**Kick-off: miniature pneumatic rotary actuator**

The customer runs its own automatic assembly machines and repairs them itself. At many stations a small part has to be flipped, or a tiny gripper turned, by 90°. We will make 2,000 units a year.

**Duty**
- Swing 90°, driven by air both ways. Each end must adjust by 5° either way on the machine.
- Give 0.042 N m at 0.5 MPa and 0.059 N m at 0.7 MPa.
- Make one swing in 0.1 to 0.5 s. It must stop 2 × 10⁻⁶ kg m² at the fastest setting and 5 × 10⁻⁵ kg m² at the slowest without outside help.
- Carry 25 N sideways at the shaft tip and 20 N along the shaft either way (2 kg standing on it).

**Room**
- At most 48 mm long, 42 mm deep and 32 mm high, including everything that swings or sticks out.
- At most 55 g, because many units ride on moving arms.

**What it meets**
- Gripper hubs for a 5 mm shaft with one flat, 4.5 mm across. They need 5.5 mm of free shaft end.
- A bracket wall 5.5 mm behind the shaft axis and 13 mm high, with two M4 screws 20 mm apart, 7 mm above the unit's underside.
- Or a plate with two M3 or M4 screws 30 mm apart, on a line 2 mm behind the axis.
- Some stations have their own end stops. There, whatever sets our end angles is left off, and a plate with a 10 mm locating hole lies on the top face. The unit must then limit its own swing to 115°.
- Dry air at 0.15 to 0.7 MPa and 0 to 60 °C, from a 5/2 valve with throttles. The M3 fittings sit on the long side at some stations and on the ends at others.
- Round 4 mm, 24 V switches that report both ends.

**Repair**
- The customer's fitters change worn seals at the bench with hand tools and put the same unit back.

# The design

## What a 0.1 s swing does to the stops

If the load arrives at twice its mean speed, 90° in 0.1 s ends at 31 rad/s. The energy is ½ × 2 × 10⁻⁶ × 31² = 1 mJ. The slow case, 5 × 10⁻⁵ kg m² at 6.3 rad/s, gives the same. If the stop gives way by about 0.03 mm, the blow is 2 × 1 mJ / 0.03 mm, roughly 70 N. That is an estimate to be tested, and it is far above any force from the air. The lever, strip and piston must be stopped too; their inertia isn't in the sum yet and must be added before release.

The worst case for the shaft is this blow, the 25 N at the tip and the tooth force at 0.7 MPa, all together.

## Turning air into 90° beside a wall

The wall 5.5 mm behind the shaft decides the layout.

| Choice | Taken | Rejected, and why |
|---|---|---|
| Drive | Piston with rack, pinion on the shaft | Vane: its chamber needs shaft seals and a seal with corners, which is no standard ring for a fitter |
| Pistons | One, in front of the shaft | Two of 4.2 mm bore: even centred on a 3.75 mm pitch radius, the rear bore reaches 5.9 mm, through the wall face |
| End angles | Lever outside, against screws 12.5 mm from the axis | Screws in the ends against the piston: one turn moves the end by 7.6° instead of 2.3°, and they take the place of the end ports |
| Shaft support | Ball bearings | Plain bushes: 25 N at the tip loads them with 118 N in all; at friction 0.1 on a 2.5 mm radius that costs 29 N mm of the 42 |

## Bore and pinion for 0.042 N m

A 6 mm bore has 28.3 mm², so 0.5 MPa pushes with 14.1 N. On a pitch radius of 3.75 mm that is 53 N mm, or 42 with a fifth lost to friction. At 0.7 MPa, 19.8 N gives 59. A 5 mm bore would need a 5.4 mm pitch radius, and a full gear of that size leaves no wall at the rear.

The pinion has 15 teeth of module 0.5, and five of them work. A hob cuts all round, so the idle back is toothed too. Ninety degrees takes 5.9 mm of stroke. Tooth stress is low: 19.8 / (4 × 0.5 × 0.3) = 33 MPa.

The tooth on each side of the working five is milled down to a flat. These flats meet the piston's flat 52° from mid-stroke, so without the outside stops the swing ends at 104°.

## Getting seals past a bore full of openings

The pinion's pocket and one retainer thread break into the cylinder. I undercut the middle of the bore to 6.6 mm over 7.8 mm, with 20° ramps. A seal is 6.2 mm across its free lip, so it passes those edges untouched during assembly, and the ramp closes it again. In work, even at 100° of swing, the seals stay 1.7 mm from the ramps.

The gear room between the seals carries no pressure, so the shaft needs no seal. Two acetal rings guide the piston and keep metal off the bore.

## Bearings that fit in 5.5 mm

The bearings' centres are 9.1 mm apart. About the lower one, the upper carries (25 × 26 + 70 × 14.75 + 7.2 × 4.5) / 9.1 = 188 N, or 189 N with the sideways tooth force. The lower carries 87 N.

- **Upper:** 5 × 10 × 3, 276 N static, safety 1.46. Its seat leaves a 0.5 mm wall at the rear, so nothing larger fits. I estimate 130 MPa in that wall, against a yield of 200. But the blow comes at every stop, and 6063-T6 bears only about 70 MPa in long fatigue. That sum is still to be done; if the wall fails it, the body needs a stronger alloy.
- **Lower:** 5 × 9 × 3, 168 N static, safety 1.9.

Only the upper inner ring is pressed on. The lower journal slides, so the shaft lifts out by hand. The flange of the retainer over the upper bearing lies below the top face, and its 10 mm boss serves the plate with the locating hole.

## Holding the lever against the blow

At 12.5 mm the 70 N makes 0.88 N m, fifteen times the air torque. A strip therefore clamps the lever on the shaft's flat with about 1.8 kN. The flat is 3 mm wide, so the strip starts to tip only at 1,800 × 1.5 = 2.7 N m.

The strip starts 0.05 mm clear of the lever. Its ends land partway through tightening, which limits its bending to an estimated 590 MPa, or 780 at the widest gap, against a yield of 1,200.

The stop screws run in a holder with two M3 screws of 1.3 kN each. At friction 0.15 each holds 195 N. The blow lands outside them, so the nearer one takes 70 × 20.5 / 16 = 90 N.

## Air and switches

The front ports lead through 1 mm drillings to the piston's ends. Each end cover has a second M3 port, plugged over a rubber gasket. To pipe from the ends, plug and gasket move to the front port, where the plug stands about 0.1 mm proud. The drilling there lies 0.7 mm off centre, so the 2.2 mm gasket covers it fully only once it is squeezed.

Fittings up to 8 mm across clear the lock nuts above and the switch groove below. The only cables are those of the switches, which leave along the groove. Two magnets in the piston work the switches.

## Pieces, and what 2,000 a year asks of them

| Piece | Material | Process | What it asks of the shape |
|---|---|---|---|
| Body | aluminium 6063-T6 | extruded, sawn, machined, anodised | switch groove and channels run the full length |
| Rack piston | stainless 303 | turned, flat and rack milled | tooth gaps straight across; a centre for the tailstock |
| Pinion shaft | stainless 420 | turned, hobbed, milled, hardened, ground | wheel run-outs, centres at both ends |
| Retainer | aluminium 6061-T6 | turned, milled, anodised | rim and bearing seat in one chucking |
| End cover (2) | aluminium 6061-T6 | turned, drilled, anodised | complete from one side |
| Wear ring (2) | acetal | turned, split | plain section |
| Gasket (2) | NBR | die-cut | plain disc |
| Stop lever | 42CrMo4 | milled, nickel plated | bore, clamp face and strike faces in one set-up |
| Clamp strip | spring steel | laser-cut, zinc plated, baked | flat |
| Holder | aluminium 6061-T6 | milled, tapped, anodised | pockets open to the front |

Bearings, seals, O-rings, magnets, screws, plugs and nuts are bought.

## Assembly, and the fitter's seal change

1. Lower bearing into the body.
2. Piston with magnets, rings and seals, greased, in from one end.
3. Shaft with the upper bearing from above, middle tooth to middle gap.
4. Retainer, then the end covers.
5. Lever and strip.
6. Holder, stop screws and nuts; set the angles.

For new seals, the holder, lever and retainer come off, the shaft lifts out, one cover unscrews with a pin spanner, and the piston slides out. The holder's 3.2 mm holes let it go back slightly turned, with a stop screw up to 0.3 mm from where it was, or 1.4° of end angle, so the ends are checked afterwards.

## Against the brief

| Target | Verdict |
|---|---|
| 90°, each end ±5° | Met; about 2.2 turns of a screw give 5°, which leaves 2° before the pinion's own flats stop the swing |
| 0.042 / 0.059 N m | To be tested. At the worst point of the mesh I estimate 0.046 N m greased at 0.5 MPa, but 0.041 dry, so the grease must last |
| 0.1 to 0.5 s, both inertias | To be tested; the blow is an estimate |
| 25 N side, 20 N axial | Bearings met by calculation at safety 1.46 with the blow as estimated; the supplier must confirm the ratings. Not shown for the rear wall, which needs its fatigue sum |
| 48 × 42 × 32 mm | Met: 43 × 38 × 28, with the lever's sweep and the screws backed out for 100° |
| 55 g | Met: 47 g |
| Hub, 5.5 mm free shaft | Met: 6.5 mm |
| Wall, plate and top plate | Met; the lever sweeps 8.7 mm past the rear face, but 2.5 mm above the wall |
| 115° without stops | Met: 104° |
| M3 air on side or ends | Side met; from the ends, the seal of the plugged front port is to be tested |
| 0.15 MPa, 0 to 60 °C | To be tested: starting pressure |
| 4 mm switches | Groove fits; switching points to be tested |
| Seal change by hand | Met; the cover needs fresh thread locker afterwards |
| 2,000 a year | Processes suit it; not costed |

Weak spots that stay open: the 0.5 mm wall behind the upper bearing, metal-to-metal stops, whose wear is to be tested, a gear room kept from dust by bearing shields and narrow gaps, not by seals, and a shaft that turns freely when the air is off. We must ask the customer at which stations a tool could then swing into something, and whether those need a valve that holds the air.

design.py (build123d, millimetres) builds the pieces and their assembly, and ends with product, the parts list, where each made piece names the folder of its shop programs. Its other words: bodies: what moves as one, the first standing still; joins: how the copies of a body hold; joints: a tree, each at 0 in the pose drawn; flexible: thin and springy; stops: copies that meet at the end of a range; couples: gears, screws, belts and cables; order: each copy with the way it comes from, and how far; show: about six seconds of the product at work; stands: false if it is held, hung or bolted down; mounted: what a wall, door or bench holds; yearly: how many are made in a year; spec: the ratings, loads, sizes and flows of such a product; drives: what moves each axis; tools: tool points with their payload.

FILE: design.py
"""Miniature rack-and-pinion air actuator, 6 mm bore, 90 degrees, with external stops and front ports."""
from math import acos, cos, pi, radians, sin, tan

from build123d import *


# The origin lies on the shaft's axis, in the bottom face. The rear face looks to -y.

# Threads: diameter, pitch
M2, M3, M4 = (2, 0.4), (3, 0.5), (4, 0.7)
COVER_THREAD = (8, 0.5)  # short, to clear the front port: its three full turns bear 2 kN, and the air pushes with 23 N
DRILL_POINT = 140
EDGE, FINE_EDGE, THREAD_EDGE = 0.2, 0.15, 0.1  # broken edges
LEAD_IN = 0.3

# Body
BODY_L, BODY_W, BODY_H = 43, 19.5, 13.5
REAR_Y = -5.5
FRONT_Y = REAR_Y + BODY_W
BODY_CORNER, BODY_END_EDGE = 0.3, 0.25
CHANNEL_DEPTH = 0.3
TOP_CHANNEL, BOTTOM_CHANNEL = (1.7, 8.3), (5.1, 10.1)
GROOVE_D, GROOVE_MOUTH, GROOVE_Y, GROOVE_Z = 4.2, 3.2, 11.8, 3.2  # round groove for 4 mm cylinder switches
GROOVE_EDGE = 0.3
BORE_D, BORE_Y, BORE_Z = 6, 5.5, 6.5
MOUNT_PITCH, MOUNT_Y = 30, REAR_Y + 3.5  # M4 through: M4 screws go into them or M3 screws through them, from either face
MOUNT_BORE_D, MOUNT_BORE_DEPTH = 5.8, 3.5
SIDE_PITCH, SIDE_Z, SIDE_DEPTH = 20, 7, 5  # M4 for side mounting
PORT_PITCH, PORT_Z, PORT_DEPTH = 32.4, 9.5, 3.7  # M3 x 0.5 air ports
PASSAGE_D, PASSAGE_SHIFT, PASSAGE_DEPTH = 1, 0.5, 7.5  # set in and down from the port's axis, to clear the cover
RECESS_D, RECESS_DEPTH = 20, 2
RECESS_Z = BODY_H - RECESS_DEPTH
LIP_D = 7.2  # the opening underneath; its lip carries the lower bearing's outer ring
LIP_H = 0.5
END_MOUTH_D = 8.8
END_TAP_DEPTH, END_SHOULDER = 3, 3.8
SEAT_D, SEAT_DEPTH, SEAT_MOUTH_D = 6.5, 6.4, 6.8  # where the cover's O-ring seals
BORE_MOUTH_D, SEAL_LEAD_ANGLE = 6.4, 30  # lead-in for the piston's seals
# The middle of the bore is undercut, with a ramp at each end. The pinion's pocket and the front retainer thread open into the undercut,
# so a seal on its way in, 6.2 across its free lip, touches the edge of neither.
UNDERCUT_D, UNDERCUT_L, UNDERCUT_ANGLE = 6.6, 7.8, 20
UNDERCUT_RAMP = (UNDERCUT_D - BORE_D) / 2 / tan(radians(UNDERCUT_ANGLE))

# Bearings. The rated side load at the tip, the blow on a stop and the tooth force at 0.7 MPa act together, all toward the rear:
# 189 N on the upper bearing and 87 N on the lower one. The upper one is the largest that the rear face leaves room for;
# the 0.5 wall behind it sees 130 MPa at the most, and yields at 200.
# Only the upper inner ring is tight. The shaft lifts out of the lower one by hand, which frees the piston.
BEARING_ID = 5
LOWER_OD, LOWER_W, LOWER_INNER_D, LOWER_RING_T = 9, 3, 6.1, 0.4  # MR95ZZ, 168 N static: safety 1.9
UPPER_OD, UPPER_W, UPPER_INNER_D, UPPER_RING_T = 10, 3, 6.4, 0.7  # L-1050 with eight 1/16 inch balls (not the lighter MR105), 276 N static: safety 1.46
LOWER_BALL_D, UPPER_BALL_D, RING_GAP = 1.2, 1.59, 0.03
SHIELD_SINK, CAGE_SINK = 0.15, 0.4
LOWER_SEAT_D, UPPER_SEAT_D = LOWER_OD + 0.01, UPPER_OD + 0.01  # H7
UPPER_SINK = 1.9  # so deep the upper bearing sits in the body, with its ball track; the rest of it pilots the retainer
UPPER_SEAT_DEPTH, POCKET_D = UPPER_SINK + 0.2, 9.4  # the lower bearing drops through the pinion's pocket
END_PLAY = 0.1

# Rack and pinion: five teeth of a wheel of fifteen work.
# A hob cuts all round, so the pinion's idle back is toothed instead of plain
MODULE, WHEEL_TEETH, SECTOR_TEETH, PRESSURE_ANGLE = 0.5, 15, 5, 20
SHIFT, PINION_BACKLASH, RACK_BACKLASH = 0.3, 0.04, 0.02
PITCH_R = MODULE * WHEEL_TEETH / 2
TIP_R = PITCH_R + MODULE * (SHIFT + 1)
ROOT_R = PITCH_R + MODULE * (SHIFT - 1.25)
BASE_R = PITCH_R * cos(radians(PRESSURE_ANGLE))
TOOTH_PITCH = pi * MODULE
STOP_ANGLE = 52  # without the stop kit, the flats meet the piston this far from mid-stroke: 104 degrees in all
STOP_FLAT_START = 0.5  # each flat begins in the gap behind the last working tooth
STOP_FLAT = PITCH_R + MODULE * (SHIFT - 1)  # from the shaft's axis to its stop flats, and to the rack's tips
PINION_W = 5
MM_PER_DEGREE = radians(PITCH_R)

# Swing
SWING = 90
POSE = 5
SECTOR_ANGLE = 90 - SWING / 2  # where the middle tooth points when the lever is on the left stop
PISTON_X = (SWING / 2 - POSE) * MM_PER_DEGREE

# Pinion shaft
SHAFT_D, SHAFT_TOP, FLAT_ACROSS, FLAT_L = 5, 28, 4.5, 12.5  # output end: 5 g6 with one flat
OUTPUT_D = SHAFT_D - 0.01
LOWER_JOURNAL_D, UPPER_JOURNAL_D = BEARING_ID - 0.007, BEARING_ID + 0.008  # g5 slides, m5 is pressed
SHAFT_FOOT, SHOULDER_D = 0.5, 5.8
LOWER_SHOULDER, UPPER_SHOULDER = LIP_H + LOWER_W, RECESS_Z - UPPER_SINK
JOURNAL_TOP = UPPER_SHOULDER + UPPER_W
RELIEF_D, RELIEF_W = 4.7, 0.5  # run-out for the grinding wheel
FLAT_Y, FLAT_Z = FLAT_ACROSS - SHAFT_D / 2, SHAFT_TOP - FLAT_L
CENTRE_D, CENTRE_MOUTH_D, CENTRE_DEPTH, CENTRE_ANGLE = 1.6, 2.3, 2, 60

# Rack piston
PISTON_D, PISTON_L, RACK_FLAT_L = 5.8, 24, 13.6  # the flat's shoulders clear the pinion's idle teeth over the whole inner travel
PISTON_CENTRE_D = 1.6  # for the tailstock
WEAR_X, WEAR_GROOVE_W, WEAR_GROOVE_D = 7.5, 1.6, 4.4  # set out to either side of the bore's undercut
WEAR_D, WEAR_W, WEAR_SPLIT = BORE_D - 0.07, WEAR_GROOVE_W - 0.1, 1  # 0.055 of play in the anodised bore
SEAL_X, SEAL_GROOVE_W, SEAL_GROOVE_D = 9.7, 1.6, 3.6
SEAL_W, SEAL_HEEL, SEAL_LIP, SEAL_SQUEEZE = 1.4, 0.6, 0.35, 0.1  # the lips are squeezed by 14 percent
MAGNET_D, MAGNET_H, MAGNET_PITCH, MAGNET_FLOOR = 3, 2, 9, 0.4
MAGNET_POCKET_D = MAGNET_D + 0.1

# Bearing retainer
RETAINER_D, FLANGE_H, RETAINER_FLAT = RECESS_D - 0.1, RECESS_DEPTH - 0.1, -REAR_Y - 0.05
BOSS_D, BOSS_TOP = 10 - 0.02, RECESS_DEPTH + 1.5  # centring boss, 10 h9
RETAINER_HOLE_D = 6
RETAINER_SEAT = UPPER_W - UPPER_SINK + END_PLAY
RING_RELIEF_D, RING_RELIEF = UPPER_OD - 2 * UPPER_RING_T, 0.2  # only the outer ring is touched; the narrow gap over the inner ring shields the open bearing
RETAINER_SCREW_R, RETAINER_SCREW_ANGLES = 7.6, (90, 180 + 21, -21)
PAN_D, PAN_H, PAN_L = 3.5, 0.9, 3  # miniature pan head screw, M2
CROSS_SPAN, CROSS_TIP, CROSS_W, CROSS_DEPTH = 2.1, 0.6, 0.5, 1.1  # its recess, no. 0
PAN_BORE_D, PAN_BORE_DEPTH, PAN_HOLE_D = 3.8, 1, 2.2  # the front screw's tip stays 0.3 off the piston
RETAINER_TAP_DEPTH = 2.8

# End cover: z = 0 is its face
COVER_SINK, COVER_EDGE = 0.1, 0.35
COVER_L, COVER_THREAD_L, COVER_NECK_D = 5.5, 2.4, 7.3
COVER_SHOULDER = END_SHOULDER - COVER_SINK
SPIGOT_D = SEAT_D - 0.06
ORING_ID, ORING_CORD = 5, 0.8
ORING_AT, ORING_GROOVE_W, ORING_GROOVE_D = 4, 1.1, 5.2
END_PORT_DEPTH = 3.9  # M3 x 0.5 air port
PIN_HOLE_D, PIN_HOLE_PITCH, PIN_HOLE_DEPTH = 1.1, 5.2, 1.2  # for a pin spanner
COVER_TURNS = (93, -9)  # where the thread leaves the pin holes, left and right
PLUG_L, PLUG_SINK = 3, 0.1
GASKET_D, GASKET_T = 2.2, 2  # the plug squeezes it by a fifth

# Stop lever and clamp strip
LEVER_T, ARM_L, ARM_W, WEB = 6, 14, 5, 8
LEVER_INSIDE_R, LEVER_CORNER = 1.6, 0.2
LEVER_HOLE_D = SHAFT_D + 0.02  # reamed, with room for the nickel
# The strip lies on the shaft's flat, just clear of the lever. At a third of the screws' pull its ends land on the lever, which limits its bending:
# 0.8 N m on each screw gives 590 MPa (780 at the widest gap) in a strip that yields at 1200, and presses the flat with 1.8 kN.
CLAMP_GAP = 0.05  # held within 0.025: the flat is ground, and the lever's face is finished in one set-up with its bore
CLAMP_FACE = FLAT_Y - CLAMP_GAP
CLAMP_PITCH, CLAMP_TAP_DEPTH = 10, 4.75
STRIP_L, STRIP_T, STRIP_CORNER, STRIP_HOLE_D = 2 * WEB, 2, 0.8, 3.4
STRIP_SEAT_END = -STRIP_L / 2  # from here the seat runs out in a radius
CAP_D, CAP_H, CAP_L, CAP_KEY = 4.5, 3, 6, 2  # small-head cap screw, M3
CAP_ROUND, CAP_MOUTH = 0.6, 0.35
CAP_HOLE_D = 3.2

# Holder and stop screws
HOLDER_L, HOLDER_H, HOLDER_BACK_Y = 32, 6.5, 8.2
LUG_W, LUG_Y = 5, 5.2
HOLDER_RELIEF_R = 11.1
HOLDER_CORNER = 0.2
HOLDER_PITCH, HOLDER_SCREW_Y = 16, REAR_Y + 17.1
HOLDER_SCREW_L, HOLDER_TAP_DEPTH = 8, 5.8  # 1.5 diameters of full thread in the body strip at 3.2 kN; 0.8 N m pulls with 1.3 kN
HEAD_POCKET_W, HOLDER_FLOOR = 5, 3
STOP_PITCH, STOP_L = 25, 20  # one turn of a stop screw moves its end of the swing by 2.3 degrees
STOP_Z = BODY_H + HOLDER_H / 2
SET_KEY = 1.5
NUT_AF, NUT_H, NUT_TURN = 5.5, 2.4, -12

SIDES = (-1, 1)
ON_BASE = (Align.CENTER, Align.CENTER, Align.MIN)
UNDER_TOP = (Align.CENTER, Align.CENTER, Align.MAX)


def core_d(thread):
    return thread[0] - thread[1]


def drilled_depth(thread, depth):
    """A tap needs 1.5 pitches of hole under its tip."""
    return depth + 1.5 * thread[1] + 0.05


def point_length(d, angle=DRILL_POINT):
    return d / 2 / tan(radians(angle / 2))


def retainer_screws():
    return [(RETAINER_SCREW_R * cos(radians(a)), RETAINER_SCREW_R * sin(radians(a))) for a in RETAINER_SCREW_ANGLES]


def turned(outline, mode=Mode.ADD):
    """Revolves a half section of (radius, z) points about z."""
    with BuildSketch(Plane.XZ) as section:
        Polygon(*outline, align=None)
    return revolve(section.sketch, Axis.Z, mode=mode)


def drill_hole(d, depth):
    """A blind hole with its drill point, at each current location."""
    Cylinder(d / 2, depth, align=UNDER_TOP, mode=Mode.SUBTRACT)
    with Locations((0, 0, -depth)):
        Cone(0, d / 2, point_length(d), align=UNDER_TOP, mode=Mode.SUBTRACT)


def chamfer_mouth(d, size=EDGE, angle=45):
    """A lead-in on a hole of that diameter, at each current location."""
    Cone(d / 2, d / 2 + size, size / tan(radians(angle)), align=UNDER_TOP, mode=Mode.SUBTRACT)


def tap_hole(thread, depth, flat_bottom=False):
    """A blind tapped hole, at each current location."""
    Cylinder(thread[0] / 2, depth, align=UNDER_TOP, mode=Mode.SUBTRACT)
    chamfer_mouth(thread[0], THREAD_EDGE)
    if flat_bottom:
        Cylinder(core_d(thread) / 2, drilled_depth(thread, depth), align=UNDER_TOP, mode=Mode.SUBTRACT)
    else:
        drill_hole(core_d(thread), drilled_depth(thread, depth))


def hex_socket(across_flats, top, depth, mouth):
    with BuildSketch(Plane.XY.offset(top)) as socket:
        RegularPolygon(across_flats / 2, 6, major_radius=False)
    extrude(socket.sketch, amount=-depth, mode=Mode.SUBTRACT)
    with Locations((0, 0, top)):
        chamfer_mouth(across_flats, mouth)


def body_section():
    """The extruded profile, drawn with y across and z up."""
    with BuildSketch() as section:
        with Locations((REAR_Y, 0)):
            Rectangle(BODY_W, BODY_H, align=Align.MIN)
        chamfer(section.vertices(), BODY_CORNER)
        for (y0, y1), z, inward in ((TOP_CHANNEL, BODY_H, -1), (BOTTOM_CHANNEL, 0, 1)):
            floor = z + inward * CHANNEL_DEPTH
            Polygon(*[(y0, z), (y1, z), (y1 - CHANNEL_DEPTH, floor), (y0 + CHANNEL_DEPTH, floor)][::inward], align=None, mode=Mode.SUBTRACT)
        with Locations((GROOVE_Y, GROOVE_Z)):
            Circle(GROOVE_D / 2, mode=Mode.SUBTRACT)
            Rectangle(GROOVE_D, GROOVE_MOUTH, align=(Align.MIN, Align.CENTER), mode=Mode.SUBTRACT)
        chamfer(section.vertices().group_by(Axis.X)[-1].sort_by(Axis.Y)[1:3], GROOVE_EDGE)
    return section.sketch


def make_body():
    with BuildPart() as body:
        extrude(Plane.YZ * body_section(), amount=BODY_L / 2, both=True)
        ends = body.faces().sort_by(Axis.X)
        chamfer(ends[0].edges() + ends[-1].edges(), BODY_END_EDGE)

        # cylinder bore, with a thread, a shoulder and an O-ring seat at each end
        with Locations((0, BORE_Y, BORE_Z)):
            Cylinder(BORE_D / 2, BODY_L, rotation=(0, 90, 0), mode=Mode.SUBTRACT)
        with Locations(*[Plane((s * BODY_L / 2, BORE_Y, BORE_Z), z_dir=(s, 0, 0)) for s in SIDES]):
            for d, depth in ((COVER_THREAD[0], END_TAP_DEPTH), (core_d(COVER_THREAD), END_SHOULDER), (SEAT_D, SEAT_DEPTH)):
                Hole(d / 2, depth)
            chamfer_mouth(COVER_THREAD[0], (END_MOUTH_D - COVER_THREAD[0]) / 2)
            with Locations((0, 0, -END_SHOULDER)):
                chamfer_mouth(SEAT_D, (SEAT_MOUTH_D - SEAT_D) / 2, SEAL_LEAD_ANGLE)
            with Locations((0, 0, -SEAT_DEPTH)):
                chamfer_mouth(BORE_D, (BORE_MOUTH_D - BORE_D) / 2, SEAL_LEAD_ANGLE)

        # undercut in the middle of the bore
        with Locations((0, BORE_Y, BORE_Z)):
            Cylinder(UNDERCUT_D / 2, UNDERCUT_L, rotation=(0, 90, 0), mode=Mode.SUBTRACT)
        with Locations(*[Plane((s * UNDERCUT_L / 2, BORE_Y, BORE_Z), z_dir=(-s, 0, 0)) for s in SIDES]):
            chamfer_mouth(BORE_D, (UNDERCUT_D - BORE_D) / 2, UNDERCUT_ANGLE)

        # retainer recess, upper bearing seat, pinion pocket, lower bearing seat and its opening
        with Locations((0, 0, BODY_H)):
            Hole(RECESS_D / 2, RECESS_DEPTH)
            chamfer_mouth(RECESS_D)
            Hole(POCKET_D / 2, BODY_H - LOWER_SHOULDER)
            Hole(LOWER_SEAT_D / 2, BODY_H - LIP_H)
            Hole(LIP_D / 2)
        chamfer(body.edges().filter_by(Axis.X).filter_by_position(Axis.Z, RECESS_Z - EDGE, RECESS_Z + EDGE), FINE_EDGE)
        with Locations((0, 0, RECESS_Z)):
            Hole(UPPER_SEAT_D / 2, UPPER_SEAT_DEPTH)
            chamfer_mouth(UPPER_SEAT_D, FINE_EDGE)
        with Locations((0, 0, RECESS_Z - UPPER_SEAT_DEPTH)):
            chamfer_mouth(POCKET_D)
        with Locations((0, 0, LOWER_SHOULDER)):
            chamfer_mouth(LOWER_SEAT_D, FINE_EDGE)
        with Locations(Plane((0, 0, 0), z_dir=(0, 0, -1))):
            chamfer_mouth(LIP_D)

        # retainer threads: the front one ends in the undercut, which carries no air and which no seal touches
        with Locations(*[(x, y, RECESS_Z) for x, y in retainer_screws()]):
            tap_hole(M2, RETAINER_TAP_DEPTH)

        # mounting threads, counterbored from both faces
        with Locations(*[Plane((s * MOUNT_PITCH / 2, MOUNT_Y, z), z_dir=(0, 0, up)) for s in SIDES for z, up in ((BODY_H, 1), (0, -1))]):
            CounterBoreHole(M4[0] / 2, MOUNT_BORE_D / 2, MOUNT_BORE_DEPTH)
            chamfer_mouth(MOUNT_BORE_D)
            with Locations((0, 0, -MOUNT_BORE_DEPTH)):
                chamfer_mouth(M4[0], THREAD_EDGE)
        with Locations(*[Plane((s * SIDE_PITCH / 2, REAR_Y, SIDE_Z), z_dir=(0, -1, 0)) for s in SIDES]):
            tap_hole(M4, SIDE_DEPTH)
        with Locations(*[(s * HOLDER_PITCH / 2, HOLDER_SCREW_Y, BODY_H) for s in SIDES]):
            tap_hole(M3, HOLDER_TAP_DEPTH)

        # front ports and their drillings into the end rooms
        with Locations(*[Plane((s * PORT_PITCH / 2, FRONT_Y, PORT_Z), z_dir=(0, 1, 0)) for s in SIDES]):
            tap_hole(M3, PORT_DEPTH, flat_bottom=True)
        with Locations(*[Plane((s * (PORT_PITCH / 2 - PASSAGE_SHIFT), FRONT_Y, PORT_Z - PASSAGE_SHIFT), z_dir=(0, 1, 0)) for s in SIDES]):
            drill_hole(PASSAGE_D, PASSAGE_DEPTH)
    return body.part


def tooth_flank(count=7):
    """The involute flank of a tooth that points along x, from the base circle to the tip."""
    involute = lambda a: tan(a) - a
    thickness = MODULE * (pi / 2 + 2 * SHIFT * tan(radians(PRESSURE_ANGLE))) - PINION_BACKLASH
    at_base = thickness / 2 / PITCH_R + involute(radians(PRESSURE_ANGLE))
    radii = [BASE_R + (TIP_R - BASE_R) * k / (count - 1) for k in range(count)]
    return [(r * cos(a), r * sin(a)) for r in radii for a in [at_base - involute(acos(BASE_R / r))]]


def pinion_section():
    """The five teeth about +x work; the next one on each side is cut down to a stop flat."""
    flank = tooth_flank()
    with BuildSketch() as tooth:
        with BuildLine():
            upper, lower = Spline(flank), Spline([(x, -y) for x, y in flank])
            RadiusArc(upper @ 1, lower @ 1, TIP_R)
            Polyline(upper @ 0, (ROOT_R / 2, flank[0][1]), (ROOT_R / 2, -flank[0][1]), lower @ 0)
        make_face()
    with BuildSketch() as section:
        Circle(ROOT_R)
        with PolarLocations(0, WHEEL_TEETH):
            add(tooth.sketch)
        with Locations(*[Rot(0, 0, s * STOP_ANGLE) * Pos(STOP_FLAT, s * (STOP_FLAT_START + TIP_R / 2)) for s in SIDES]):
            Rectangle(TIP_R, TIP_R, align=(Align.MIN, Align.CENTER), mode=Mode.SUBTRACT)
    return section.sketch


def make_pinion_shaft():
    lower, upper, output, relief, shoulder = LOWER_JOURNAL_D / 2, UPPER_JOURNAL_D / 2, OUTPUT_D / 2, RELIEF_D / 2, SHOULDER_D / 2
    with BuildPart() as shaft:
        turned([(0, SHAFT_FOOT), (lower - LEAD_IN, SHAFT_FOOT), (lower, SHAFT_FOOT + LEAD_IN),
                (lower, LOWER_SHOULDER - RELIEF_W), (relief, LOWER_SHOULDER - RELIEF_W), (relief, LOWER_SHOULDER), (shoulder, LOWER_SHOULDER),
                (shoulder, UPPER_SHOULDER), (relief, UPPER_SHOULDER), (relief, UPPER_SHOULDER + RELIEF_W), (upper, UPPER_SHOULDER + RELIEF_W),
                (upper, JOURNAL_TOP), (output, JOURNAL_TOP), (output, SHAFT_TOP - LEAD_IN), (output - LEAD_IN, SHAFT_TOP), (0, SHAFT_TOP)])
        extrude(Location((0, 0, BORE_Z), SECTOR_ANGLE) * pinion_section(), amount=PINION_W / 2, both=True)
        with Locations((0, FLAT_Y, FLAT_Z)):
            Box(SHAFT_D, SHAFT_D, FLAT_L, align=(Align.CENTER, Align.MIN, Align.MIN), mode=Mode.SUBTRACT)
        with Locations(Plane.XY.offset(SHAFT_TOP), Plane((0, 0, SHAFT_FOOT), z_dir=(0, 0, -1))):
            drill_hole(CENTRE_D, CENTRE_DEPTH)
            chamfer_mouth(CENTRE_D, (CENTRE_MOUTH_D - CENTRE_D) / 2, CENTRE_ANGLE / 2)
    return shaft.part


def make_rack_piston():
    """Along x, with the rack toward -y and the magnets toward the switch groove."""
    tips = STOP_FLAT - BORE_Y
    with BuildPart() as piston:
        with BuildSketch() as section:
            Rectangle(PISTON_L, PISTON_D / 2, align=(Align.CENTER, Align.MIN))
            chamfer(section.vertices().group_by(Axis.Y)[-1], LEAD_IN)
            for x, width, d in ((WEAR_X, WEAR_GROOVE_W, WEAR_GROOVE_D), (SEAL_X, SEAL_GROOVE_W, SEAL_GROOVE_D)):
                with Locations(*[(s * (x + width / 2), d / 2) for s in SIDES]):
                    Rectangle(width, PISTON_D, align=(Align.CENTER, Align.MIN), mode=Mode.SUBTRACT)
        revolve(axis=Axis.X)
        with Locations(Plane.YZ.offset(PISTON_L / 2)):
            chamfer_mouth(0, PISTON_CENTRE_D / 2, CENTRE_ANGLE / 2)
        with BuildSketch():
            with Locations((0, tips)):
                Rectangle(RACK_FLAT_L, PISTON_D, align=(Align.CENTER, Align.MAX))
                with GridLocations(TOOTH_PITCH, 0, SECTOR_TEETH, 1):
                    mouth = TOOTH_PITCH / 2 + RACK_BACKLASH + 2 * MODULE * tan(radians(PRESSURE_ANGLE))
                    Trapezoid(mouth, 2.25 * MODULE, 90 - PRESSURE_ANGLE, align=(Align.CENTER, Align.MIN))
        extrude(amount=PISTON_D / 2, both=True, mode=Mode.SUBTRACT)
        with BuildSketch(Plane.XZ.offset(-MAGNET_FLOOR)):
            with GridLocations(MAGNET_PITCH, 0, 2, 1):
                Circle(MAGNET_POCKET_D / 2)
        extrude(amount=-PISTON_D / 2, mode=Mode.SUBTRACT)
    return piston.part


def make_wear_ring():
    with BuildPart() as ring:
        with BuildSketch():
            Circle(WEAR_D / 2)
            Circle(WEAR_GROOVE_D / 2, mode=Mode.SUBTRACT)
            Rectangle(WEAR_SPLIT, WEAR_D, align=(Align.CENTER, Align.MIN), mode=Mode.SUBTRACT)
        extrude(amount=WEAR_W / 2, both=True)
    return ring.part


def make_retainer():
    with BuildPart() as retainer:
        turned([(UPPER_SEAT_D / 2 + FINE_EDGE, 0), (RETAINER_D / 2 - LEAD_IN, 0), (RETAINER_D / 2, LEAD_IN),
                (RETAINER_D / 2, FLANGE_H - EDGE), (RETAINER_D / 2 - EDGE, FLANGE_H), (BOSS_D / 2, FLANGE_H),
                (BOSS_D / 2, BOSS_TOP - LEAD_IN), (BOSS_D / 2 - LEAD_IN, BOSS_TOP), (RETAINER_HOLE_D / 2, BOSS_TOP),
                (RETAINER_HOLE_D / 2, RETAINER_SEAT + RING_RELIEF), (RING_RELIEF_D / 2, RETAINER_SEAT + RING_RELIEF), (RING_RELIEF_D / 2, RETAINER_SEAT),
                (UPPER_SEAT_D / 2, RETAINER_SEAT), (UPPER_SEAT_D / 2, FINE_EDGE)])
        with Locations((0, -RETAINER_FLAT, 0)):
            Box(RETAINER_D, RETAINER_D, FLANGE_H, align=(Align.CENTER, Align.MAX, Align.MIN), mode=Mode.SUBTRACT)
        chamfer(retainer.edges().filter_by(Axis.X), THREAD_EDGE)
        with Locations(*[(x, y, FLANGE_H) for x, y in retainer_screws()]):
            CounterBoreHole(PAN_HOLE_D / 2, PAN_BORE_D / 2, PAN_BORE_DEPTH)
    return retainer.part


def make_end_cover():
    r, neck, spigot = COVER_THREAD[0] / 2, COVER_NECK_D / 2, SPIGOT_D / 2
    with BuildPart() as cover:
        turned([(PASSAGE_D / 2, 0), (r - COVER_EDGE, 0), (r, -COVER_EDGE), (r, -COVER_THREAD_L + r - neck), (neck, -COVER_THREAD_L),
                (neck, -COVER_SHOULDER), (spigot, -COVER_SHOULDER), (spigot, -ORING_AT),
                (ORING_GROOVE_D / 2, -ORING_AT), (ORING_GROOVE_D / 2, -ORING_AT - ORING_GROOVE_W), (spigot, -ORING_AT - ORING_GROOVE_W),
                (spigot, EDGE - COVER_L), (spigot - EDGE, -COVER_L), (PASSAGE_D / 2, -COVER_L)])
        tap_hole(M3, END_PORT_DEPTH, flat_bottom=True)
        with GridLocations(PIN_HOLE_PITCH, 0, 2, 1):
            drill_hole(PIN_HOLE_D, PIN_HOLE_DEPTH)
    return cover.part


def make_gasket():
    with BuildPart() as gasket:
        Cylinder(GASKET_D / 2, GASKET_T, align=ON_BASE)
    return gasket.part


def lever_outline():
    """One arm along -x and one along -y."""
    half = ARM_W / 2
    with BuildSketch() as outline:
        Polygon((WEB, half), (-ARM_L, half), (-ARM_L, -half), (-WEB, -half), (-half, -WEB), (-half, -ARM_L), (half, -ARM_L), (half, -WEB), (WEB, -half), align=None)
        roots = outline.vertices().group_by(Axis.Y)[1] + outline.vertices().group_by(Axis.X)[1]
        fillet(roots, LEVER_INSIDE_R)
    return outline.sketch


def lever_section():
    """The outline with the seat for the clamp strip in its +y side, and the corners of the arms broken."""
    with BuildSketch() as section:
        add(lever_outline())
        with Locations((STRIP_SEAT_END, CLAMP_FACE)):
            Rectangle(WEB - STRIP_SEAT_END, ARM_W, align=Align.MIN, mode=Mode.SUBTRACT)
            Circle(LEVER_INSIDE_R, align=(Align.CENTER, Align.MIN), mode=Mode.SUBTRACT)
        chamfer(section.vertices().group_by(Axis.X)[0] + section.vertices().group_by(Axis.Y)[0], LEVER_CORNER)
    return section.sketch


def make_stop_lever():
    with BuildPart() as lever:
        extrude(lever_section(), amount=LEVER_T)
        chamfer(lever.edges().group_by(Axis.Z)[0] + lever.edges().group_by(Axis.Z)[-1], FINE_EDGE)
        with Locations(Plane.XY.offset(LEVER_T), Plane((0, 0, 0), z_dir=(0, 0, -1))):
            Hole(LEVER_HOLE_D / 2)
            chamfer_mouth(LEVER_HOLE_D, FINE_EDGE)
        with Locations(*[Plane((s * CLAMP_PITCH / 2, CLAMP_FACE, LEVER_T / 2), z_dir=(0, 1, 0)) for s in SIDES]):
            tap_hole(M3, CLAMP_TAP_DEPTH)
    return lever.part


def make_clamp_strip():
    with BuildPart() as strip:
        with BuildSketch():
            RectangleRounded(STRIP_L, LEVER_T, STRIP_CORNER)
            with GridLocations(CLAMP_PITCH, 0, 2, 1):
                Circle(STRIP_HOLE_D / 2, mode=Mode.SUBTRACT)
        extrude(amount=STRIP_T)
    return strip.part


def holder_outline():
    with BuildSketch() as outline:
        with Locations((0, FRONT_Y)):
            Rectangle(HOLDER_L, FRONT_Y - HOLDER_BACK_Y, align=(Align.CENTER, Align.MAX))
        with Locations(*[(s * STOP_PITCH / 2, LUG_Y) for s in SIDES]):
            Rectangle(LUG_W, HOLDER_BACK_Y - LUG_Y, align=(Align.CENTER, Align.MIN))
        corners = outline.vertices()
        fillet(corners.group_by(Axis.X)[0] + corners.group_by(Axis.X)[-1] + corners.group_by(Axis.Y)[0], HOLDER_CORNER)
        Circle(HOLDER_RELIEF_R, mode=Mode.SUBTRACT)
    return outline.sketch


def holder_top():
    """The outline less the two pockets for the screw heads."""
    with BuildSketch() as top:
        add(holder_outline())
        with Locations(*[(s * HOLDER_PITCH / 2, HOLDER_SCREW_Y) for s in SIDES]):
            Circle(HEAD_POCKET_W / 2, mode=Mode.SUBTRACT)
            Rectangle(HEAD_POCKET_W, HEAD_POCKET_W, align=(Align.CENTER, Align.MIN), mode=Mode.SUBTRACT)
    return top.sketch


def make_holder():
    """Its origin lies on the shaft's axis, in the body's top face."""
    with BuildPart() as holder:
        extrude(holder_outline(), amount=HOLDER_FLOOR)
        extrude(holder_top(), amount=HOLDER_H)
        chamfer(holder.edges().group_by(Axis.Z)[-1], FINE_EDGE)
        with Locations(*[(s * HOLDER_PITCH / 2, HOLDER_SCREW_Y, HOLDER_FLOOR) for s in SIDES]):
            Hole(CAP_HOLE_D / 2)
        with Locations(*[Plane((s * STOP_PITCH / 2, y, HOLDER_H / 2), z_dir=(0, out, 0)) for s in SIDES for y, out in ((FRONT_Y, 1), (LUG_Y, -1))]):
            Hole(M3[0] / 2)
            chamfer_mouth(M3[0], THREAD_EDGE)
    return holder.part


# Bought parts

def inner_ring(d, width, inner_d, ball_d):
    """With its groove, by which the balls hold it in the outer ring."""
    with BuildPart() as ring:
        Cylinder(inner_d / 2, width, align=ON_BASE)
        Hole(BEARING_ID / 2)
        with Locations((0, 0, width / 2)):
            Torus((BEARING_ID + d) / 4, ball_d / 2 + RING_GAP, mode=Mode.SUBTRACT)
    return ring.part


def outer_ring(d, width, inner_d, ball_d, ring_t, sink):
    """With its row of balls, and its shields or cage, which lie by sink below its faces."""
    with BuildPart() as ring:
        Cylinder(d / 2, width, align=ON_BASE)
        chamfer(ring.edges().filter_by(GeomType.CIRCLE), FINE_EDGE)
        Hole(inner_d / 2 + RING_GAP)
        with Locations((0, 0, 0), (0, 0, width)):
            Hole(d / 2 - ring_t, sink)
        with Locations((0, 0, width / 2)):
            Torus((BEARING_ID + d) / 4, ball_d / 2)
    return ring.part


def make_lower_inner_ring():
    return inner_ring(LOWER_OD, LOWER_W, LOWER_INNER_D, LOWER_BALL_D)


def make_lower_outer_ring():
    return outer_ring(LOWER_OD, LOWER_W, LOWER_INNER_D, LOWER_BALL_D, LOWER_RING_T, SHIELD_SINK)


def make_upper_inner_ring():
    return inner_ring(UPPER_OD, UPPER_W, UPPER_INNER_D, UPPER_BALL_D)


def make_upper_outer_ring():
    return outer_ring(UPPER_OD, UPPER_W, UPPER_INNER_D, UPPER_BALL_D, UPPER_RING_T, CAGE_SINK)


def make_piston_seal():
    """A U-cup, heel on z = 0, drawn free: its lips reach into bore and groove."""
    inner, outer = SEAL_GROOVE_D / 2, BORE_D / 2
    lip_in, lip_out = inner - SEAL_SQUEEZE, outer + SEAL_SQUEEZE
    with BuildPart() as seal:
        turned([(inner, 0), (outer - 0.1, 0), (lip_out, SEAL_W - SEAL_LIP), (lip_out, SEAL_W), (lip_out - SEAL_LIP, SEAL_W),
                ((inner + outer) / 2 + 0.1, SEAL_HEEL), ((inner + outer) / 2 - 0.1, SEAL_HEEL),
                (lip_in + SEAL_LIP, SEAL_W), (lip_in, SEAL_W), (lip_in, SEAL_W - SEAL_LIP)])
    return seal.part


def make_cover_o_ring():
    with BuildPart() as ring:
        Torus((ORING_ID + ORING_CORD) / 2, ORING_CORD / 2)
    return ring.part


def make_magnet():
    with BuildPart() as magnet:
        Cylinder(MAGNET_D / 2, MAGNET_H, align=ON_BASE)
        chamfer(magnet.edges().filter_by(GeomType.CIRCLE), FINE_EDGE)
    return magnet.part


def shank(thread, length):
    r, tip = thread[0] / 2, 0.12 * thread[0]
    return [(0, -length), (r - tip, -length), (r, tip - length), (r, 0)]


def small_head_screw(length):
    with BuildPart() as screw:
        turned([*shank(M3, length), (CAP_D / 2, 0), (CAP_D / 2, CAP_H), (0, CAP_H)])
        fillet(screw.edges().group_by(Axis.Z)[-1], CAP_ROUND)
        hex_socket(CAP_KEY, CAP_H, 0.6 * CAP_H, CAP_MOUTH)
    return screw.part


def make_cap_screw():
    return small_head_screw(CAP_L)


def make_holder_screw():
    return small_head_screw(HOLDER_SCREW_L)


def make_retainer_screw():
    with BuildPart() as screw:
        turned([*shank(M2, PAN_L), (PAN_D / 2, 0), (PAN_D / 2, PAN_H), (0, PAN_H)])
        fillet(screw.edges().group_by(Axis.Z)[-1], 0.6)
        for wing in (Plane.XZ, Plane.YZ):
            with BuildSketch(wing):
                Polygon((-CROSS_TIP / 2, PAN_H - CROSS_DEPTH), (CROSS_TIP / 2, PAN_H - CROSS_DEPTH), (CROSS_SPAN / 2, PAN_H), (-CROSS_SPAN / 2, PAN_H), align=None)
            extrude(amount=CROSS_W / 2, both=True, mode=Mode.SUBTRACT)
    return screw.part


def make_set_screw(length):
    with BuildPart() as screw:
        turned([*shank(M3, length)[:-1], (M3[0] / 2, -EDGE), (M3[0] / 2 - EDGE, 0), (0, 0)])
        hex_socket(SET_KEY, 0, min(0.4 * length, 2), FINE_EDGE)
    return screw.part


def make_stop_screw():
    return make_set_screw(STOP_L)


def make_port_plug():
    return make_set_screw(PLUG_L)


def make_lock_nut():
    with BuildPart() as nut:
        with BuildSketch():
            RegularPolygon(NUT_AF / 2, 6, major_radius=False)
        extrude(amount=NUT_H)
        face, corner, bevel = NUT_AF / 2 - 0.05, NUT_AF / 2 + 0.55, 0.35
        turned([(M3[0] / 2, 0), (face, 0), (corner, bevel), (corner, NUT_H - bevel), (face, NUT_H), (M3[0] / 2, NUT_H)], Mode.INTERSECT)
        with Locations(Plane.XY.offset(NUT_H), Plane((0, 0, 0), z_dir=(0, 0, -1))):
            chamfer_mouth(M3[0])
    return nut.part


if __name__ == "__main__":
    wear_ring, piston_seal, magnet = make_wear_ring(), make_piston_seal(), make_magnet()
    end_cover, o_ring, gasket, port_plug = make_end_cover(), make_cover_o_ring(), make_gasket(), make_port_plug()
    cap_screw, holder_screw, retainer_screw = make_cap_screw(), make_holder_screw(), make_retainer_screw()
    stop_screw, lock_nut = make_stop_screw(), make_lock_nut()

    to_front = Rot(-90, 0, 0)
    on_shaft = Rot(0, 0, POSE)
    on_strip = on_shaft * Pos(0, FLAT_Y, FLAT_Z + LEVER_T / 2) * to_front
    on_piston = Pos(PISTON_X, BORE_Y, BORE_Z)
    piston_ends = [on_piston * Rot(0, s * 90, 0) for s in SIDES]
    covers = [Pos(s * (BODY_L / 2 - COVER_SINK), BORE_Y, BORE_Z) * Rot(0, s * 90, 0) * Rot(0, 0, turn) for s, turn in zip(SIDES, COVER_TURNS)]

    assembly = Compound(children=[
        Location() * make_body(),  # Body-1
        on_piston * make_rack_piston(),  # Rack piston-1
        *[on_piston * Pos(s * MAGNET_PITCH / 2, MAGNET_FLOOR, 0) * to_front * magnet for s in SIDES],  # Magnet
        *[end * Pos(0, 0, WEAR_X + WEAR_GROOVE_W / 2) * Rot(0, 0, 180) * wear_ring for end in piston_ends],  # Wear ring
        *[end * Pos(0, 0, SEAL_X) * piston_seal for end in piston_ends],  # Piston seal
        on_shaft * make_pinion_shaft(),  # Pinion shaft-1
        Pos(0, 0, LIP_H) * make_lower_outer_ring(),  # Lower bearing outer ring-1
        Pos(0, 0, LIP_H) * make_lower_inner_ring(),  # Lower bearing inner ring-1
        Pos(0, 0, UPPER_SHOULDER) * make_upper_outer_ring(),  # Upper bearing outer ring-1
        Pos(0, 0, UPPER_SHOULDER) * make_upper_inner_ring(),  # Upper bearing inner ring-1
        Pos(0, 0, RECESS_Z) * make_retainer(),  # Retainer-1
        *[Pos(x, y, RECESS_Z + FLANGE_H - PAN_BORE_DEPTH) * retainer_screw for x, y in retainer_screws()],  # Retainer screw
        *[place * end_cover for place in covers],  # End cover
        *[place * Pos(0, 0, -ORING_AT - ORING_GROOVE_W / 2) * o_ring for place in covers],  # Cover O-ring
        *[place * Pos(0, 0, -drilled_depth(M3, END_PORT_DEPTH)) * gasket for place in covers],  # Gasket
        *[place * Pos(0, 0, -PLUG_SINK) * port_plug for place in covers],  # Port plug
        on_shaft * Pos(0, 0, FLAT_Z) * make_stop_lever(),  # Stop lever-1
        on_strip * make_clamp_strip(),  # Clamp strip-1
        *[on_strip * Pos(s * CLAMP_PITCH / 2, 0, STRIP_T) * cap_screw for s in SIDES],  # Cap screw
        Pos(0, 0, BODY_H) * make_holder(),  # Holder-1
        *[Pos(s * HOLDER_PITCH / 2, HOLDER_SCREW_Y, BODY_H + HOLDER_FLOOR) * holder_screw for s in SIDES],  # Holder screw
        *[Pos(s * STOP_PITCH / 2, ARM_W / 2 + STOP_L, STOP_Z) * to_front * stop_screw for s in SIDES],  # Stop screw
        *[Pos(s * STOP_PITCH / 2, FRONT_Y, STOP_Z) * to_front * Rot(0, 0, NUT_TURN) * lock_nut for s in SIDES],  # Lock nut
    ])


def thread_of(thread, male, start, end):
    return {"male": male, "d": thread[0], "pitch": thread[1], "from": start, "to": end}


LOWER_BEARING = {"bought": f"ball bearing MR95ZZ {BEARING_ID} x {LOWER_OD} x {LOWER_W}, clearance MC5", "material": "bearing steel 100Cr6", "finish": "steel"}
UPPER_BEARING = {**LOWER_BEARING, "bought": f"ball bearing L-1050 {BEARING_ID} x {UPPER_OD} x {UPPER_W}, open, greased, 276 N static, clearance MC5"}
SIDE_LOAD, BLOW = 25, 70  # newtons
SILVER, NICKEL = "#dcdcde anodised aluminium", "#c2c1be nickel"
UP, FRONT, CLAMP_SIDE = [0, 0, 1], [0, 1, 0], [-sin(radians(POSE)), cos(radians(POSE)), 0]

# Supply: air at 0.15 to 0.7 MPa from the machine's 5/2 valve, through throttles in the two front ports.
# The right port drives the lever to the right stop, the left port back. An emergency stop dumps the air upstream.
# The actuator has no wires: its magnets work the user's 24 V switches in the front groove.
product = {
    "name": "Miniature pneumatic rotary actuator, 6 mm bore, 90 degrees, with external stops",
    "yearly": 2000,
    "pieces": {
        "Body": {"folder": "body", "material": "aluminium 6063-T6", "finish": SILVER,
                 "threads": [thread_of(COVER_THREAD, False, [s * BODY_L / 2, BORE_Y, BORE_Z], [s * (BODY_L / 2 - END_TAP_DEPTH), BORE_Y, BORE_Z]) for s in SIDES]},
        "Rack piston": {"folder": "rack_piston", "material": "stainless steel 303", "finish": "stainless steel"},
        "Pinion shaft": {"folder": "pinion_shaft", "material": "stainless steel 420", "finish": "stainless steel"},
        "Retainer": {"folder": "retainer", "material": "aluminium 6061-T6", "finish": SILVER},
        "End cover": {"folder": "end_cover", "material": "aluminium 6061-T6", "finish": SILVER,
                      "threads": [thread_of(COVER_THREAD, True, [0, 0, 0], [0, 0, -COVER_THREAD_L])]},
        "Wear ring": {"folder": "wear_ring", "material": "acetal (POM)", "finish": "white plastic", "flexible": True},
        "Gasket": {"folder": "gasket", "material": "rubber NBR", "finish": "black rubber"},
        "Stop lever": {"folder": "stop_lever", "material": "alloy steel 42CrMo4", "finish": "#a39286 nickel"},
        "Clamp strip": {"folder": "clamp_strip", "material": "spring steel", "finish": "zinc steel"},  # hard carbon strip: soft steel would bend under the screws
        "Holder": {"folder": "holder", "material": "aluminium 6061-T6", "finish": SILVER,
                   "threads": [thread_of(M3, False, [s * STOP_PITCH / 2, FRONT_Y, HOLDER_H / 2], [s * STOP_PITCH / 2, LUG_Y, HOLDER_H / 2]) for s in SIDES]},
        "Lower bearing outer ring": {**LOWER_BEARING, "grams": 0.44},
        "Lower bearing inner ring": {**LOWER_BEARING, "grams": 0.16},
        "Upper bearing outer ring": {**UPPER_BEARING, "grams": 0.62},
        "Upper bearing inner ring": {**UPPER_BEARING, "grams": 0.26},
        "Piston seal": {"bought": "pneumatic piston lip seal 6 x 3.6 x 1.4, NBR U-cup", "material": "rubber NBR", "finish": "black rubber", "grams": 0.03},
        "Cover O-ring": {"bought": f"ORING {ORING_ID}x{ORING_CORD}", "material": "rubber NBR"},
        "Magnet": {"bought": f"MAGNET {MAGNET_D}x{MAGNET_H}"},
        "Retainer screw": {"bought": "miniature pan head screw M2x3, cross recess no. 0, nickel plated, with a dry locking patch", "material": "steel", "finish": NICKEL, "grams": 0.12,
                           "threads": [thread_of(M2, True, [0, 0, 0], [0, 0, -PAN_L])]},
        "Cap screw": {"bought": "small-head socket cap screw M3x6, head 4.5, stainless A2", "material": "stainless steel 304", "finish": "stainless steel", "grams": 0.6,
                      "threads": [thread_of(M3, True, [0, 0, 0], [0, 0, -CAP_L])]},
        "Holder screw": {"bought": "small-head socket cap screw M3x8, head 4.5, stainless A2", "material": "stainless steel 304", "finish": "stainless steel", "grams": 0.7,
                         "threads": [thread_of(M3, True, [0, 0, 0], [0, 0, -HOLDER_SCREW_L])]},
        "Port plug": {"bought": f"ISO4026 M3x{PLUG_L}", "finish": "stainless steel"},
        "Stop screw": {"bought": f"ISO4026 M3x{STOP_L}", "finish": NICKEL},
        "Lock nut": {"bought": "ISO4032 M3", "finish": NICKEL},
    },
    "bodies": {
        "frame": ["Body-1"],
        "rotor": ["Pinion shaft-1", "Lower bearing inner ring-1", "Upper bearing inner ring-1", "Stop lever-1", "Clamp strip-1", "Cap screw-1", "Cap screw-2"],
        "piston": ["Rack piston-1", "Magnet-1", "Magnet-2", "Wear ring-1", "Wear ring-2", "Piston seal-1", "Piston seal-2"],
    },
    # The four cap screws of strip and holder are tightened dry, to 0.8 N m. No liquid thread locker comes near the gear room.
    # Covers and plugs are held by a medium thread locker as well as by their threads
    "joins": [
        ["Magnet-1", "Rack piston-1", "glue"], ["Magnet-2", "Rack piston-1", "glue"],
        ["Wear ring-1", "Rack piston-1", "snap"], ["Wear ring-2", "Rack piston-1", "snap"],
        ["Upper bearing inner ring-1", "Pinion shaft-1", "press"],
    ],
    # The ranges are those of the stop screws as set and locked. Each screw moves its end by 5 degrees either way, for 80 to 100 in all
    "joints": [
        {"name": "swing", "type": "hinge", "on": "frame", "moves": "rotor", "at": [0, 0, BORE_Z], "axis": UP, "range": [-POSE, SWING - POSE]},
        {"name": "stroke", "type": "slide", "on": "frame", "moves": "piston", "at": [PISTON_X, BORE_Y, BORE_Z], "axis": [-1, 0, 0],
         "range": [-POSE * MM_PER_DEGREE, (SWING - POSE) * MM_PER_DEGREE]},
    ],
    "couples": [{"follows": "swing", "drive": "stroke", "ratio": 1 / MM_PER_DEGREE, "between": ["Pinion shaft-1", "Rack piston-1"]}],
    "stops": [
        {"joint": "swing", "at": -POSE, "between": ["Stop lever-1", "Stop screw-1"]},
        {"joint": "swing", "at": SWING - POSE, "between": ["Stop lever-1", "Stop screw-2"]},
    ],
    # Thrust at 0.5 and 0.7 MPa. On the 3.75 pitch radius, with a fifth left for friction, the shaft gives 0.042 and 0.059 N m; 59 mm/s is 90 degrees in 0.1 s.
    "drives": [{"joint": "stroke", "by": ["Body-1", "Rack piston-1"], "rated": 14.1, "peak": 19.8, "speed": 59}],
    # The 2 kg is the shaft's thrust rating, 20 N along its axis. What is swung is limited by its inertia as well, to 1 mJ at the stop:
    # 5e-5 kg m2 at 0.5 s a stroke (a compact 0.3 kg of steel), and 2e-6 kg m2 at 0.1 s (40 g).
    "tools": [{"on": "Pinion shaft-1", "at": [0, 0, SHAFT_TOP], "payload_kg": 2}],
    "order": [
        {"put": ["Body-1"]},
        {"put": ["Lower bearing outer ring-1", "Lower bearing inner ring-1"], "from": UP, "travel": 20},
        {"group": "piston", "steps": [
            {"put": ["Rack piston-1"]},
            {"put": ["Magnet-1", "Magnet-2"], "from": FRONT, "travel": 6},
            {"put": ["Wear ring-1"], "from": [-1, 0, 0], "travel": 8},
            {"put": ["Wear ring-2"], "from": [1, 0, 0], "travel": 8},
            {"put": ["Piston seal-1"], "from": [-1, 0, 0], "travel": 6},
            {"put": ["Piston seal-2"], "from": [1, 0, 0], "travel": 6}]},
        {"put": ["@piston"], "from": [1, 0, 0], "travel": 40},  # greased; the leading seal crosses the undercut free, and its ramp closes the lip again
        {"group": "shaft", "steps": [
            {"put": ["Pinion shaft-1"]},
            {"put": ["Upper bearing outer ring-1", "Upper bearing inner ring-1"], "from": UP, "travel": 20}]},
        {"put": ["@shaft"], "from": UP, "travel": 20},  # middle tooth to middle gap; the foot slips into the lower bearing by hand
        {"put": ["Retainer-1"], "from": UP, "travel": 20},
        {"put": ["Retainer screw-1", "Retainer screw-2", "Retainer screw-3"], "from": UP, "travel": 22},
        *[step for k, s in enumerate(SIDES, 1) for step in (
            {"group": f"cover {k}", "steps": [
                {"put": [f"End cover-{k}"]},
                {"put": [f"Cover O-ring-{k}"], "from": [-s, 0, 0], "travel": 5},
                {"put": [f"Gasket-{k}"], "from": [s, 0, 0], "travel": 8},
                {"put": [f"Port plug-{k}"], "from": [s, 0, 0], "travel": 8}]},
            {"put": [f"@cover {k}"], "from": [s, 0, 0], "travel": 10})],
        {"put": ["Stop lever-1"], "from": UP, "travel": 16},
        {"put": ["Clamp strip-1"], "from": CLAMP_SIDE, "travel": 14},
        {"put": ["Cap screw-1", "Cap screw-2"], "from": CLAMP_SIDE, "travel": 18},
        {"put": ["Holder-1"], "from": UP, "travel": 18},
        {"put": ["Holder screw-1", "Holder screw-2"], "from": UP, "travel": 18},
        {"put": ["Stop screw-1", "Stop screw-2"], "from": FRONT, "travel": 15},
        {"put": ["Lock nut-1", "Lock nut-2"], "from": FRONT, "travel": 12},
    ],
    "show": [step for end in (SWING - POSE, -POSE, SWING - POSE, -POSE) for step in ({"move": {"stroke": end * MM_PER_DEGREE}, "seconds": 0.9}, {"move": {"stroke": end * MM_PER_DEGREE}, "seconds": 0.5})]
    + [{"move": {"stroke": 0}, "seconds": 0.4}],
    "stands": False,
    "mounted": ["Body-1"],
    "spec": {
        "grams": 47,
        "size": [BODY_L, None, SHAFT_TOP],
        "mates": [["Body-1", "M3"], ["Body-1", "M4"]],
        "loads": [
            {"on": "Pinion shaft-1", "newtons": SIDE_LOAD, "way": [0, -1, 0], "at": [0, 0, SHAFT_TOP]},
            {"on": "Pinion shaft-1", "newtons": 20, "way": [0, 0, -1], "at": [0, 0, SHAFT_TOP]},
            {"on": "Pinion shaft-1", "newtons": 20, "way": UP, "at": [0, 0, SHAFT_TOP]},
            {"joint": "swing", "newton_metres": 0.059},
            *[{"on": f"Stop screw-{k}", "newtons": BLOW, "way": FRONT, "at": [s * STOP_PITCH / 2, ARM_W / 2, STOP_Z]} for k, s in enumerate(SIDES, 1)],  # the blow of 1 mJ
            {"on": "Pinion shaft-1", "newtons": SIDE_LOAD + BLOW, "way": [0, -1, 0], "at": [0, 0, (SIDE_LOAD * SHAFT_TOP + BLOW * STOP_Z) / (SIDE_LOAD + BLOW)]},  # side load and blow together
            {"in": "Body-1", "bar": 7},
        ],
        "work": [{"drive": "stroke", "by": "fluid", "out": "swing", "travel": SWING, "newtons": 42, "rated": 14.1}],
        # Each port leads to the room behind its end of the piston, and vents it the same way.
        "flows": [{"of": "air", "bar": 7, "in": [s * PORT_PITCH / 2, FRONT_Y - 1, PORT_Z], "out": [s * (BODY_L / 2 - SEAT_DEPTH + 0.3), BORE_Y, BORE_Z], "bore": 0.8} for s in SIDES],
    },
}
